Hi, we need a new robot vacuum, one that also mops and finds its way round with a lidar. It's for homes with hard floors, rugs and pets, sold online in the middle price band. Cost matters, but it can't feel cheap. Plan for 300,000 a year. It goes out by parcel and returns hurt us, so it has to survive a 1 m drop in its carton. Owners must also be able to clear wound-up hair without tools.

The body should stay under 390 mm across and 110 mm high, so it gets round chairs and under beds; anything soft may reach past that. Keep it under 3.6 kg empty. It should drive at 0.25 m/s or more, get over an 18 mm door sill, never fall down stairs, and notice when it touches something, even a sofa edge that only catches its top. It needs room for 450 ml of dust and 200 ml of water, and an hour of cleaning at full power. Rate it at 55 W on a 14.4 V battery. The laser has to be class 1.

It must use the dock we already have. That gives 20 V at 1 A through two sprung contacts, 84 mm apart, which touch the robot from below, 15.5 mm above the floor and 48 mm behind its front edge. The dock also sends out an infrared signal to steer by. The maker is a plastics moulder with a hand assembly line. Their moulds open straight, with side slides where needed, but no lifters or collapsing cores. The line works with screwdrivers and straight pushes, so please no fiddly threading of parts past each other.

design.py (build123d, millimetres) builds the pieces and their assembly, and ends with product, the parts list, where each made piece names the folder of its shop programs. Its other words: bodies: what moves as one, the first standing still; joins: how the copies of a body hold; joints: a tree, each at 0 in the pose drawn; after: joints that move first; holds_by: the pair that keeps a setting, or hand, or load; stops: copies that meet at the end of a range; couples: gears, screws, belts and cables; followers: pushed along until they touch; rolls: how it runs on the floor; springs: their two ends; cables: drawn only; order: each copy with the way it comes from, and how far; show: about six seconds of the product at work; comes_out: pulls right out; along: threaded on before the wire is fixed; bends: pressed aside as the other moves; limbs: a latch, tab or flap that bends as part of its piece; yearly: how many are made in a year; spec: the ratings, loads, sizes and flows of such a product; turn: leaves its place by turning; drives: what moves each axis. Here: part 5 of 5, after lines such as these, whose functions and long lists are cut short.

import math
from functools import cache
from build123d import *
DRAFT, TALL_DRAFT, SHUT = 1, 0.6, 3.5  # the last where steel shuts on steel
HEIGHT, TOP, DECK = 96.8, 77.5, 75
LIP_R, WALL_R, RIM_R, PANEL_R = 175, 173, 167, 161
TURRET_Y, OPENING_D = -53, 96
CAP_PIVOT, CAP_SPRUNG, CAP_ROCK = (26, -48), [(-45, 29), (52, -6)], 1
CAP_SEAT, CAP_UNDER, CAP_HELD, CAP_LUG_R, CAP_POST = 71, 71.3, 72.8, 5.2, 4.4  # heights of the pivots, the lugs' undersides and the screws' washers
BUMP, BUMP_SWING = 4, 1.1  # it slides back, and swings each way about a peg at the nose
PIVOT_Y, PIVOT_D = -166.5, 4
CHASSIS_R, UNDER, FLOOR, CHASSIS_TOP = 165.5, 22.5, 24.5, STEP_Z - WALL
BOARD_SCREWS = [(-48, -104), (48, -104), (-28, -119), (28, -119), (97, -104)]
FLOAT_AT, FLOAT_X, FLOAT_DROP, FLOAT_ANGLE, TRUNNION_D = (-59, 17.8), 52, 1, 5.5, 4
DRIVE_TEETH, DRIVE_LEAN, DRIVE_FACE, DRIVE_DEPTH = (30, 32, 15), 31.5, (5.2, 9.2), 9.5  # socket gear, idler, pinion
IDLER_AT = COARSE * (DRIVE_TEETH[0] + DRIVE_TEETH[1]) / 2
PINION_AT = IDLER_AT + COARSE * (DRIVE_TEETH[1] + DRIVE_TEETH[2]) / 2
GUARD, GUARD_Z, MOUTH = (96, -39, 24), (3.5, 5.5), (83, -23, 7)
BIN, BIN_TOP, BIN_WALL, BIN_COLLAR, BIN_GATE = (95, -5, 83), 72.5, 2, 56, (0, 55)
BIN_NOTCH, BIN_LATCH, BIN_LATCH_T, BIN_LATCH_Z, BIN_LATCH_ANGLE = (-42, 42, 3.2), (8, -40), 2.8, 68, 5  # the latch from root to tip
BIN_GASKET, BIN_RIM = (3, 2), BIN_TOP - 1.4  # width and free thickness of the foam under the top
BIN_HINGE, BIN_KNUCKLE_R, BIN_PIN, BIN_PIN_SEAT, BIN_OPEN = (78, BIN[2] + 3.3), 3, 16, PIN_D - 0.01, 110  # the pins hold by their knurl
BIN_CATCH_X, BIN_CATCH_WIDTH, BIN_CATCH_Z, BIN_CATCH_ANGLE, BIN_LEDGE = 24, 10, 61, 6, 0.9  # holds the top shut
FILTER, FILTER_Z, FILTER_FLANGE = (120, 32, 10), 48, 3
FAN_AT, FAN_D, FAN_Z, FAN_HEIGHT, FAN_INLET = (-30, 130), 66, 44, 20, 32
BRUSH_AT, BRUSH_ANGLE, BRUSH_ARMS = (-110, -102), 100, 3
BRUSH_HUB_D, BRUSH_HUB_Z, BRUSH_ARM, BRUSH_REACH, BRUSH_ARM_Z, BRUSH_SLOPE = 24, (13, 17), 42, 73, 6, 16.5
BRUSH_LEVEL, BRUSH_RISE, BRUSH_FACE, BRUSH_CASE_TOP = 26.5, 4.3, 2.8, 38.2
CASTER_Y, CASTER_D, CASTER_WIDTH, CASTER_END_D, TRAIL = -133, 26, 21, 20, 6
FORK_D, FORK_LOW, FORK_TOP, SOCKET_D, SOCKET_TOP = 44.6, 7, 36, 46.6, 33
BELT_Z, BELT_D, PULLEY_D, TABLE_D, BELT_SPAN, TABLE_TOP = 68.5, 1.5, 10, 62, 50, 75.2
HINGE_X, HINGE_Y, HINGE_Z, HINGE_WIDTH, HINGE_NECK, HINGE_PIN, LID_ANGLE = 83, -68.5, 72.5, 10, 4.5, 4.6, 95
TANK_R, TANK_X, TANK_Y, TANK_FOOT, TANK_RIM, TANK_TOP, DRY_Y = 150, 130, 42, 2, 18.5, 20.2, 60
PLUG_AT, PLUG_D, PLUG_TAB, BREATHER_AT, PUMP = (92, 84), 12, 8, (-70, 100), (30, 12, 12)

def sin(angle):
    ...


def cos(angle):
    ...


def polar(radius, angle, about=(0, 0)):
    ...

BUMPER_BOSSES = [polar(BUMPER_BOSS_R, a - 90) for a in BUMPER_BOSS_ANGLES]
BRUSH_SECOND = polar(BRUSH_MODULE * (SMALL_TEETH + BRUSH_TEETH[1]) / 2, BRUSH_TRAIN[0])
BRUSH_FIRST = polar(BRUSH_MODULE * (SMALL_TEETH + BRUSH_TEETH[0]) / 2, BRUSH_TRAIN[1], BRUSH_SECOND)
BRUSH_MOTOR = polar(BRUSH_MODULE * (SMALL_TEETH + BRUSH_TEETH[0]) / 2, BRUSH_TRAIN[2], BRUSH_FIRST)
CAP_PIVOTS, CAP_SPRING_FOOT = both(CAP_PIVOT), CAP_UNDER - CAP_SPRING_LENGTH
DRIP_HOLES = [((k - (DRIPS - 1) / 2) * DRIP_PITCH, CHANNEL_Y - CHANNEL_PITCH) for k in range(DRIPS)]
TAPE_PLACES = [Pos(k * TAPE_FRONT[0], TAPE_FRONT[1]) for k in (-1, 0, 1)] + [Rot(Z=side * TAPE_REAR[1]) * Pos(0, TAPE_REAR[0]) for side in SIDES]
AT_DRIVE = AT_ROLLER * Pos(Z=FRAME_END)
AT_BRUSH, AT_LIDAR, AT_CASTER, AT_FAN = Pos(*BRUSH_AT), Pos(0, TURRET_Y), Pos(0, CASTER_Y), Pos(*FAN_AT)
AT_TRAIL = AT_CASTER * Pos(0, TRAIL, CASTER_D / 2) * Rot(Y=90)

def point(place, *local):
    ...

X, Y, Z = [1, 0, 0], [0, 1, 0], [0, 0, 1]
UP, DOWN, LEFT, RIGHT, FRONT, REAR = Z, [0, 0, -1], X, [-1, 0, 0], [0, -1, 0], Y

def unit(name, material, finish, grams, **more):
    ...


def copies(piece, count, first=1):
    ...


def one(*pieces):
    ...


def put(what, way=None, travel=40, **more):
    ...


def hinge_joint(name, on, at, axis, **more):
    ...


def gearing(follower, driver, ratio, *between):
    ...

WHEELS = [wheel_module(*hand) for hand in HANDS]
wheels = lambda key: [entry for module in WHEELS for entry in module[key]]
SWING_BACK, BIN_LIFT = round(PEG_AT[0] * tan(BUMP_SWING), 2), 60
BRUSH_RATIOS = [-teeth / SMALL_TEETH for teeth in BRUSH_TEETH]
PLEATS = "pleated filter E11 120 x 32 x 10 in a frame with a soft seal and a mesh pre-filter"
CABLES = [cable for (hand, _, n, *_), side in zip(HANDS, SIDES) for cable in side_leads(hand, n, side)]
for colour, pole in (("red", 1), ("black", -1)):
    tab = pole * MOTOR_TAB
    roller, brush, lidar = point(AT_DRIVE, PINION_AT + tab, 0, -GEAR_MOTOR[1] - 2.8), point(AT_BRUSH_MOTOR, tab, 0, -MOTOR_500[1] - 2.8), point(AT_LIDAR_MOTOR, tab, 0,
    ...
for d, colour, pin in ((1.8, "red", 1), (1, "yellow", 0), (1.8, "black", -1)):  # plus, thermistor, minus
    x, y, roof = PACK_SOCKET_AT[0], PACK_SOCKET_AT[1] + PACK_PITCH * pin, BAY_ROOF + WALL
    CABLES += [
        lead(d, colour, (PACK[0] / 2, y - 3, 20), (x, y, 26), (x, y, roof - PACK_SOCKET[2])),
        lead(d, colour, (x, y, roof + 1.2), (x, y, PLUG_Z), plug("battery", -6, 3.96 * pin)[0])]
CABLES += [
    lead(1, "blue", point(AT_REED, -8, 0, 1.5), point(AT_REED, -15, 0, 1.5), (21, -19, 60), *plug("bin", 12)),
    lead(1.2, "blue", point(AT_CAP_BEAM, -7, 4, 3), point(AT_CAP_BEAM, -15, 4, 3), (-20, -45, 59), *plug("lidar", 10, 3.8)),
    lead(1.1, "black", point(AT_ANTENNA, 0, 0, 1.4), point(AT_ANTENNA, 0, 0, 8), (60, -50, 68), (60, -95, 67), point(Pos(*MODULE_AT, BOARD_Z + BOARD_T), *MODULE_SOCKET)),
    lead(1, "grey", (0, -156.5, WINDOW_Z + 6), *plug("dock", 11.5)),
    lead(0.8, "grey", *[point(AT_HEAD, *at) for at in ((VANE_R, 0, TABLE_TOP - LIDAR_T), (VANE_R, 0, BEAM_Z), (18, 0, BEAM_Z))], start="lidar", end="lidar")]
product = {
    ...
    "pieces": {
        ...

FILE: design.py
        "Filter": unit(PLEATS, "PP", "white", 11), "Filter seal": unit(PLEATS, "TPE", "#55585b plastic", 0.8), "Filter mesh": unit(PLEATS, "nylon", "white", 0.3),
        "Lidar belt": unit("round drive belt 1.5 mm, endless, 214 long", "polyurethane", "black rubber", 0.4, flexible=True),
        "Bristle tuft": unit("tuft of nylon bristles 0.15", "nylon", "#8d9092 plastic", 0.15, flexible=True),
    },
    "bodies": {
        "chassis": one("Chassis"),
        **{name: members for module in WHEELS for name, members in module["bodies"].items()},
        "bumper": one("Bumper", "Window", "Bumper strip") + copies("Strip screw", len(BUMPER_BOSSES)),
        "lid": one("Lid") + copies("Lid hinge", 2),
        "turret": one("Turret cap"),
        "bin": one("Bin", "Bin flap", "Filter", "Filter seal", "Filter mesh") + copies("Bin pin", 2),
        "bin top": one("Bin top", "Bin gasket", "Bin magnet"),
        "caster swivel": one("Caster fork", "Caster pin"),
        "caster roller": one("Caster roller"),
        "roller float": one("Roller frame", "Roller guard", "Guard lip", "Bellows", "Drive case", "Drive cover", "Roller motor", "Idler pin", "End cap", "Roller bush")
        + one("Drive bearing outer ring", "Drive bush") + copies("Guard wire", 2) + copies("Drive case screw", 2) + copies("Drive cover screw", 3) + copies("Roller motor screw", 2),
        "roller": one("Roller tube", "Roller sleeve", "Drive plug", "Idle plug", "Roller pin", "Socket gear", "Drive bearing inner ring"),
        "roller idler": one("Idler gear"),
        "roller motor": one("Roller motor shaft", "Roller pinion"),
        "side brush": one("Brush shaft", "Side brush") + copies("Bristle tuft", BRUSH_ARMS),
        "brush second gear": ["Brush gear-2"],
        "brush first gear": ["Brush gear-1"],
        "brush motor": one("Brush motor shaft", "Brush pinion"),
        "lidar": one("Turntable", "Lidar head", "Range module", "Speed sensor", "Turning coil", "Lidar bearing inner ring") + copies("Head screw", 3) + copies("Range module screw", 2),
        "lidar motor": one("Lidar motor shaft", "Lidar pulley"),
        "fan": one("Blower impeller"),
    },
    # The tufts are held in their holes by wire staples, as in any brush
    "joins": wheels("joins")
    + [[*one(a, b), how] for a, b, how in [
        ("Top panel", "Upper shell", "snap"), ("Window", "Bumper", "weld"), ("Speaker gasket", "Chassis", "glue"), ("Bin sensor", "Chassis", "glue"),
        ("Antenna", "Chassis", "glue"), ("Silencer", "Chassis", "glue"), ("Inlet gasket", "Chassis", "glue"),
        ("Caster stem", "Chassis", "snap"), ("Caster pin", "Caster fork", "press"),
        ("Roller guard", "Roller frame", "snap"), ("Guard lip", "Roller guard", "glue"), ("Bellows", "Roller frame", "glue"), ("Idler pin", "Drive case", "press"),
        ("Roller bush", "End cap", "press"), ("Drive bush", "Drive cover", "press"),
        ("Drive bearing outer ring", "Drive case", "press"), ("Drive bearing inner ring", "Socket gear", "press"),
        ("Roller sleeve", "Roller tube", "overmould"), ("Drive plug", "Roller tube", "glue"), ("Idle plug", "Roller tube", "glue"), ("Roller pin", "Idle plug", "press"),
        ("Roller pinion", "Roller motor shaft", "press"),
        ("Side brush", "Brush shaft", "snap"), ("Brush pinion", "Brush motor shaft", "press"), ("Lidar pulley", "Lidar motor shaft", "press"), ("Pack socket", "Chassis", "snap"),
        ("Lidar bearing outer ring", "Lidar base", "glue"), ("Lidar bearing inner ring", "Turntable", "glue"),
        ("Fixed coil", "Lidar base", "glue"), ("Turning coil", "Turntable", "glue"), ("Speed sensor", "Turntable", "glue"),
        ("Bin flap", "Bin", "glue"), ("Bin gasket", "Bin top", "glue"), ("Bin magnet", "Bin top", "glue"), ("Filter seal", "Bin", "press"), ("Grille", "Fan duct", "weld"), ("Filter gasket", "Grille", "glue"),
        ("Fan gasket", "Fan duct", "glue"), ("Duct gasket", "Chassis", "glue"), ("Breather", "Tank top", "glue"), ("Pump", "Tank top", "glue"),
        ("Tank top", "Tank tray", "weld"), ("Tank plug", "Tank top", "press"), ("Pump", "Tank tray", "glue"), ("Tank top", "Bottom cover", "snap"),
        ("Manifold", "Tank tray", "weld"), ("Pump", "Manifold", "glue")]]
    + [[copy, host, how] for piece, count, host, how in [
        ("Lid hinge", 2, "Lid-1", "weld"), ("Cliff sensor", 6, "Chassis-1", "snap"), ("Charging plate", 2, "Chassis-1", "glue"), ("Contact stud", 2, "Tank top-1", "glue"),
        ("Guard wire", 2, "Roller guard-1", "glue"), ("Brush gear pin", 2, "Brush case-1", "press"), ("Bin pin", 2, "Bin-1", "press"), ("Contact pin", 2, "Chassis-1", "press"),
        ("Hook tape", len(TAPE_PLACES), "Tank tray-1", "glue"), ("Loop tape", len(TAPE_PLACES), "Mop cloth-1", "sew"),
        ("Bristle tuft", BRUSH_ARMS, "Side brush-1", "press")] for copy in copies(piece, count)],
    "joints": wheels("joints") + [
        # A hit on a flank swings the bumper about the far peg, so its nose goes back with it: the near flag moves 2.7, the far one 0.2.
        {"name": "bumper", "type": "turn-slide", "on": "chassis", "moves": "bumper", "at": [0, PIVOT_Y, UNDER + 1], "axis": Y, "about": Z,
            "range": {"slide": [0, BUMP], "turn": [-BUMP_SWING, BUMP_SWING]}, "after": {"bumper.slide": SWING_BACK}},
        hinge_joint("turret", "chassis", point(AT_LIDAR, 0, CAP_PIVOT[1], CAP_SEAT), RIGHT, range=[0, CAP_ROCK]),
        hinge_joint("lid", "chassis", [0, HINGE_Y, HINGE_Z], X, range=[0, LID_ANGLE], holds_by="hand"),
        # The latch holds the bin down, and the hand only once it is freed.
        {"name": "bin", "type": "slide", "on": "chassis", "moves": "bin", "at": [0, 50, FILTER_Z], "axis": Z, "range": [0, BIN_LIFT], "comes_out": True, "holds_by": "hand",
            "after": {"lid": LID_ANGLE, "bin latch": BIN_LATCH_ANGLE}},
        # It is emptied with the top open; the filter stays in, and is pushed out from inside to be changed.
        hinge_joint("bin top", "bin", [0, BIN_HINGE[1], BIN_RIM], RIGHT, range=[0, BIN_OPEN], holds_by="hand",
            after={"lid": LID_ANGLE, "bin latch": BIN_LATCH_ANGLE, "bin": BIN_LIFT, "bin catch": BIN_CATCH_ANGLE}),
        hinge_joint("caster swivel", "chassis", [0, CASTER_Y, FORK_TOP], Z),
        hinge_joint("caster roller", "caster swivel", point(AT_TRAIL), X),
        # The "load" is the floor, which carries the roller; lifted, the frame drops onto the bottom cover
        hinge_joint("roller float", "chassis", [0, *FLOAT_AT], X, range=[-FLOAT_DROP, FLOAT_ANGLE], lifted=True, holds_by="load"),
        *[hinge_joint(name, "roller float", point(AT_DRIVE, u, 0, 0), X) for name, u in (("roller", 0), ("roller idler", IDLER_AT), ("roller motor", PINION_AT))],
        *[hinge_joint(name, "chassis", point(AT_BRUSH, *at, BRUSH_LEVEL), Z) for name,
            at in (("side brush", (0, 0)), ("brush second gear", BRUSH_SECOND), ("brush first gear", BRUSH_FIRST), ("brush motor", BRUSH_MOTOR))],
        hinge_joint("lidar", "chassis", [0, TURRET_Y, BELT_Z], Z),
        hinge_joint("lidar motor", "chassis", [-BELT_SPAN, TURRET_Y, BELT_Z], Z),
        hinge_joint("fan", "chassis", [*FAN_AT, FAN_Z + FAN_HEIGHT], Z),
    ],
    "stops": wheels("stops") + [
        {"joint": "bumper.slide", "at": 0, "between": one("Bumper strip", "Chassis")}, {"joint": "bumper.slide", "at": BUMP, "between": one("Bumper", "Chassis")},
        {"joint": "turret", "at": 0, "between": one("Turret cap", "Cap screw")}, {"joint": "turret", "at": CAP_ROCK, "between": one("Turret cap", "Upper shell")},
        {"joint": "lid", "at": 0, "between": one("Lid", "Upper shell")}, {"joint": "lid", "at": LID_ANGLE, "between": one("Lid hinge", "Lid stop")},
        {"joint": "bin", "at": 0, "between": one("Bin", "Chassis")},
        {"joint": "bin top", "at": 0, "between": one("Bin gasket", "Bin")}, {"joint": "bin top", "at": BIN_OPEN, "between": one("Bin top", "Bin")},
        {"joint": "roller float", "at": -FLOAT_DROP, "between": one("Roller frame", "Bottom cover")},
        {"joint": "roller float", "at": FLOAT_ANGLE, "between": one("Roller frame", "Chassis")},
    ],
    "couples": wheels("couples") + [
        gearing("roller idler", "roller", -DRIVE_TEETH[0] / DRIVE_TEETH[1], *one("Idler gear", "Socket gear")),
        gearing("roller motor", "roller idler", -DRIVE_TEETH[1] / DRIVE_TEETH[2], *one("Roller pinion", "Idler gear")),
        gearing("brush second gear", "side brush", BRUSH_RATIOS[1], "Brush gear-2", "Brush shaft-1"),
        gearing("brush first gear", "brush second gear", BRUSH_RATIOS[0], "Brush gear-1", "Brush gear-2"),
        gearing("brush motor", "brush first gear", BRUSH_RATIOS[0], "Brush pinion-1", "Brush gear-1"),
        {"follows": "lidar motor", "drive": "lidar", "between": one("Lidar pulley", "Turntable"), "belt": "Lidar belt-1"},
    ],
    "limbs": [{"name": "bin latch", "of": "Bin top-1", "box": [[BIN_LATCH[1] - 1, BIN[1] - 3, BIN_LATCH_Z - 0.1], [BIN_LATCH[0] - 0.5, BIN[1] + 4, TOP]],
        "at": [BIN_LATCH[0], BIN[1] + BIN_LATCH_T / 2, BIN_TOP], "axis": DOWN, "range": [0, BIN_LATCH_ANGLE]},
        {"name": "bin catch", "of": "Bin top-1", "box": [[BIN_CATCH_X - BIN_CATCH_WIDTH / 2 - 1, -1, BIN_CATCH_Z - 3], [BIN_CATCH_X + BIN_CATCH_WIDTH / 2 + 1, BIN_NOTCH[2], BIN_TOP - 0.3]],
        "at": [BIN_CATCH_X, BIN_NOTCH[2] - BIN_LEDGE - 0.9, BIN_TOP], "axis": RIGHT, "range": [0, BIN_CATCH_ANGLE]}],
    "followers": wheels("followers"),
    "springs": wheels("springs") + [{"copy": copy, "from": ["chassis", point(AT_LIDAR, *at, CAP_SPRING_FOOT)], "to": ["turret", point(AT_LIDAR, *at, CAP_UNDER)]}
        for copy, at in zip(copies("Cap spring", 2), CAP_SPRUNG)],
    "bends": [one("Bumper spring", "Bumper"), one("Bellows", "Chassis"), *[[tuft, "Tyre-2"] for tuft in copies("Bristle tuft", BRUSH_ARMS)]],
    "drives": wheels("drives") + [
        {"joint": "roller", "by": one("Roller motor", "Roller motor shaft"), "rated": 0.05, "peak": 0.1, "speed": 7500},
        {"joint": "side brush", "by": one("Brush motor", "Brush motor shaft"), "rated": 0.04, "peak": 0.12, "speed": 1080},
        {"joint": "lidar", "by": one("Lidar motor", "Lidar motor shaft"), "rated": 0.003, "peak": 0.009, "speed": 1980},
        {"joint": "fan", "by": one("Blower", "Blower impeller"), "rated": 0.015, "peak": 0.02, "speed": 120000},
    ],
    "rolls": {"along": FRONT, "wheels": [["left wheel", "Tyre-1"], ["right wheel", "Tyre-2"], ["caster roller", "Caster roller-1"]]},
    # Rails: pack 14.4 V, 6 A behind a 7 A fuse and the main switch, which the power key or the dock turns on and the controller holds on.
    # Dock 20 V, 1 A: a charger chip gives 16.8 V and 1 A to the pack's side of the main switch, and needs no controller, so that it wakes a flat pack.
    # 5 V, 2 A from a step-down converter; from that 3.3 V, 1 A for the Linux module by a second one, and 3.3 V, 0.5 A for controller and sensors by a regulator.
    # Wheel motors: an H bridge each on 14.4 V, limited to 0.7 A; their Hall sensors and lift switches share the plug (sockets left wheel, right wheel).
    # Roller motor 1 A, cut at 2 A, and side brush motor 0.3 A: low-side switches on 14.4 V, with shunts (roller, brush). Blower 2.8 A: 14.4 V, PWM and speed (fan).
    # Lidar motor 0.1 A: a low-side switch on 5 V; range module 0.3 A: a high-side switch and the coils, with its data and speed; the turret's sensor (lidar).
    # Pump 0.1 A: 5 V on the left contact, a low-side switch on the right. Speaker: a bridge amplifier on 5 V (left side).
    # Cliff and bump sensors, dock receiver, bin sensor: 3.3 V inputs of the controller (side, front, dock, bin).
    # A shunt in the pack's line tells the controller the total, and it trims the blower to hold that at 55 W.
    # It reverses only over floor that it has just crossed, creeps out of the dock, and creeps after reversing until the caster trails.
    # There is no stop button: either key, a bump sensor or a lift switch stops the drives. In a reset, pull-downs hold every drive off.
    # The leads of sensors, switches, speaker, tank and blower have two to four cores in one sleeve, and each is drawn as one cable
    # The leads of the pack and the lidar have 80 of slack, so that each can be drawn out and unplugged
    "cables": CABLES,
    "order": [
        put("Chassis-1"), put(copies("Cliff sensor", 6), UP, 60), put(copies("Charging plate", 2), DOWN), put("Pack socket-1", UP),
        put(copies("Bump sensor", 2), UP, 60), put(copies("Bump sensor screw", 2), UP, 60),
        put(one("Speaker basket", "Speaker cone", "Speaker gasket", "Speaker terminals"), UP, 60), put(one("Silencer", "Inlet gasket", "Duct gasket"), UP, 60),
        put(one("Bin sensor", "Antenna"), FRONT, 20),
        put(copies("Contact pin", 2), DOWN),
        put("Bumper spring-1", UP), put("Dock receiver-1", UP), put(copies("Nose screw", 2), UP),
        {"group": "duct", "steps": [put("Fan duct-1"), put("Grille-1", FRONT), put("Filter gasket-1", FRONT), put("Fan gasket-1", UP)]},
        put("@duct", UP, 60), put(copies("Duct screw", 3), UP, 50), put(one("Blower", "Blower impeller"), UP), put(copies("Blower screw", 3), UP),
        put("Main board-1", UP), put(copies("Board screw", len(BOARD_SCREWS)), UP),
        # Lidar, wheel modules, brush drive and roller module go in while the board lies open, and each is plugged in from above.
        {"group": "turntable", "steps": [put("Turntable-1"), put(one("Turning coil", "Speed sensor"), DOWN), put("Range module-1", UP), put(copies("Range module screw", 2), UP)]},
        {"group": "lidar", "steps": [
            put("Lidar base-1"), put(one("Lidar bearing outer ring", "Lidar bearing inner ring"), UP), put("Fixed coil-1", UP),
            put("Bump sensor-3", DOWN), put("Bump sensor screw-3", DOWN),
            put(one("Lidar motor", "Lidar motor shaft"), DOWN), put(copies("Lidar motor screw", 2), UP),
            put("Lidar pulley-1", UP), put("@turntable", UP), put("Lidar belt-1", in_place="wound"), put("Lidar head-1", UP), put(copies("Head screw", 3), UP)]},
        put("@lidar", UP, 60), put(copies("Lidar screw", 3), UP),
        *wheels("order"), put(copies("Tub screw", 6), DOWN),
        {"group": "brush motor", "steps": [put("Brush cover-1"), put(one("Brush motor", "Brush motor shaft"), UP), put(copies("Brush motor screw", 2), DOWN), put("Brush pinion-1", DOWN)]},
        {"group": "brush drive", "steps": [put("Brush case-1"), put(copies("Brush gear pin", 2), UP), put("Brush shaft-1", UP), put("Brush gear-2", UP), put("Brush gear-1", UP),
            put("@brush motor", UP), put(copies("Brush cover screw", 2), UP)]},
        put("@brush drive", DOWN, 60), put(copies("Brush case screw", 2), DOWN, 50),
        {"group": "roller", "steps": [put("Roller tube-1"), put("Roller sleeve-1", in_place="poured"), put("Drive plug-1", LEFT), put("Idle plug-1", RIGHT),
            put("Roller pin-1", RIGHT), put("Roller bush-1", RIGHT), put("End cap-1", RIGHT)]},
        {"group": "drive cover", "steps": [put("Drive cover-1"), put("Drive bush-1", RIGHT)]},
        {"group": "roller drive", "steps": [
            put("Drive case-1"), put(one("Drive bearing outer ring", "Drive bearing inner ring"), LEFT),
            put(one("Roller motor", "Roller motor shaft"), RIGHT), put(copies("Roller motor screw", 2), LEFT), put(one("Roller pinion", "Idler pin"), LEFT),
            put("Idler gear-1", LEFT), put("Socket gear-1", LEFT), put("@drive cover", LEFT), put(copies("Drive cover screw", 3), LEFT)]},
        {"group": "guard", "steps": [put("Roller guard-1"), put(copies("Guard wire", 2), DOWN), put("Guard lip-1", DOWN)]},
        {"group": "roller module", "steps": [put("Roller frame-1"), put("Bellows-1", UP), put("@roller", DOWN, 50), put("@roller drive", LEFT, 70),
            put(copies("Drive case screw", 2), LEFT)]},
        put("@roller module", DOWN, 70),  # the assembly nest carries it until the bottom cover closes its saddles
        put("Upper shell-1", UP, 90), put(copies("Shell screw", 8), DOWN, 70),
        put(copies("Cap spring", 2), UP), put("Turret cap-1", UP), put(copies("Cap screw", 4), UP), put("Battery pack-1", DOWN, 50),
        {"group": "bumper", "steps": [put("Bumper-1"), put("Window-1", REAR, 20)]},
        put("@bumper", FRONT, 180), put("Bumper strip-1", DOWN), put(copies("Strip screw", len(BUMPER_BOSSES)), DOWN),
        put("Bottom cover-1", DOWN), put(copies("Cover screw", 8), DOWN), put("@guard", DOWN),
        {"group": "caster", "steps": [put("Caster fork-1"), put("Caster stem-1", DOWN), put("Caster roller-1", DOWN), put("Caster pin-1", LEFT)]},
        put("@caster", DOWN, 50),
        {"group": "side brush", "steps": [put("Side brush-1"), *[put(f"Bristle tuft-{k + 1}", [*polar(cos(BRUSH_SLOPE), BRUSH_ANGLE + 360 * k / BRUSH_ARMS), -sin(BRUSH_SLOPE)],
            15) for k in range(BRUSH_ARMS)]]},
        put("@side brush", DOWN),
        {"group": "bin top", "steps": [put("Bin top-1"), put(one("Bin magnet", "Bin gasket"), DOWN)]},
        {"group": "bin", "steps": [put("Bin-1"), put("Bin flap-1", UP), put("@bin top", UP), put("Bin pin-1", LEFT, 25), put("Bin pin-2", RIGHT, 25),
            put(one("Filter", "Filter seal", "Filter mesh"), [0, cos(TALL_DRAFT), -sin(TALL_DRAFT)])]},
        put("@bin", UP, 70),
        {"group": "lid", "steps": [put("Lid-1"), put(copies("Lid hinge", 2), DOWN)]},
        put("@lid", UP), put(copies("Lid stop", 2), UP), put(copies("Lid stop screw", 4), UP), put("Keypad-1", UP), put("Top panel-1", UP),
        {"group": "tank top", "steps": [put("Tank top-1"), put(copies("Contact stud", 2) + one("Tank plug", "Breather"), UP)]},
        {"group": "cloth", "steps": [put("Mop cloth-1"), put(copies("Loop tape", len(TAPE_PLACES)), UP), put(copies("Hook tape", len(TAPE_PLACES)), UP)]},
        {"group": "tank", "steps": [put("Tank tray-1"), put("Manifold-1", UP), put("Pump-1", UP), put("@tank top", UP), put("@cloth", DOWN)]},
        put("@tank", REAR, 140),
    ],
    "show": [
        {"move": {"lidar": 720, "side brush": 540, "roller": 1080, "fan": -3600, "roll": 250}, "seconds": 2.2, "steady": True},
        {"move": {"bumper.slide": BUMP, "lidar": 840, "side brush": 630, "roller": 1350, "fan": -4140, "roller float": 3}, "seconds": 0.4},
        {"move": {"bumper.slide": SWING_BACK, "bumper.turn": BUMP_SWING, "turret": CAP_ROCK, "lidar": 960, "side brush": 720, "roller": 1620, "fan": -4680}, "seconds": 0.4},
        {"move": {"bumper.slide": 0, "bumper.turn": 0, "turret": 0, "lidar": 1260, "side brush": 1080, "roller": 2160, "fan": -6480, "roller float": 0, "roll": 150}, "seconds": 1},
        {"move": {"lid": LID_ANGLE, "bin latch": BIN_LATCH_ANGLE}, "seconds": 0.8},
        {"move": {"bin": BIN_LIFT, "bin catch": BIN_CATCH_ANGLE}, "seconds": 0.8},
        {"move": {"bin top": BIN_OPEN}, "seconds": 0.8},
    ],
    "spec": {"size": [2 * LIP_R, 2 * LIP_R, HEIGHT], "grams": 3200, "volts": 14.4, "watts": 55, "flows": [
        {"of": "air", "in": [0, MOUTH[1] + 1, GUARD_Z[1]], "out": point(AT_FAN, FAN_D / 2 + 6, FAN_D / 2 - 10, FAN_Z + FAN_HEIGHT / 2)},
        *[{"of": "water", "in": [*PLUG_AT, TANK_RIM - 6], "out": [*hole, TANK_FOOT + 1], "bore": 1} for hole in (DRIP_HOLES[0], DRIP_HOLES[-1])]]},
}
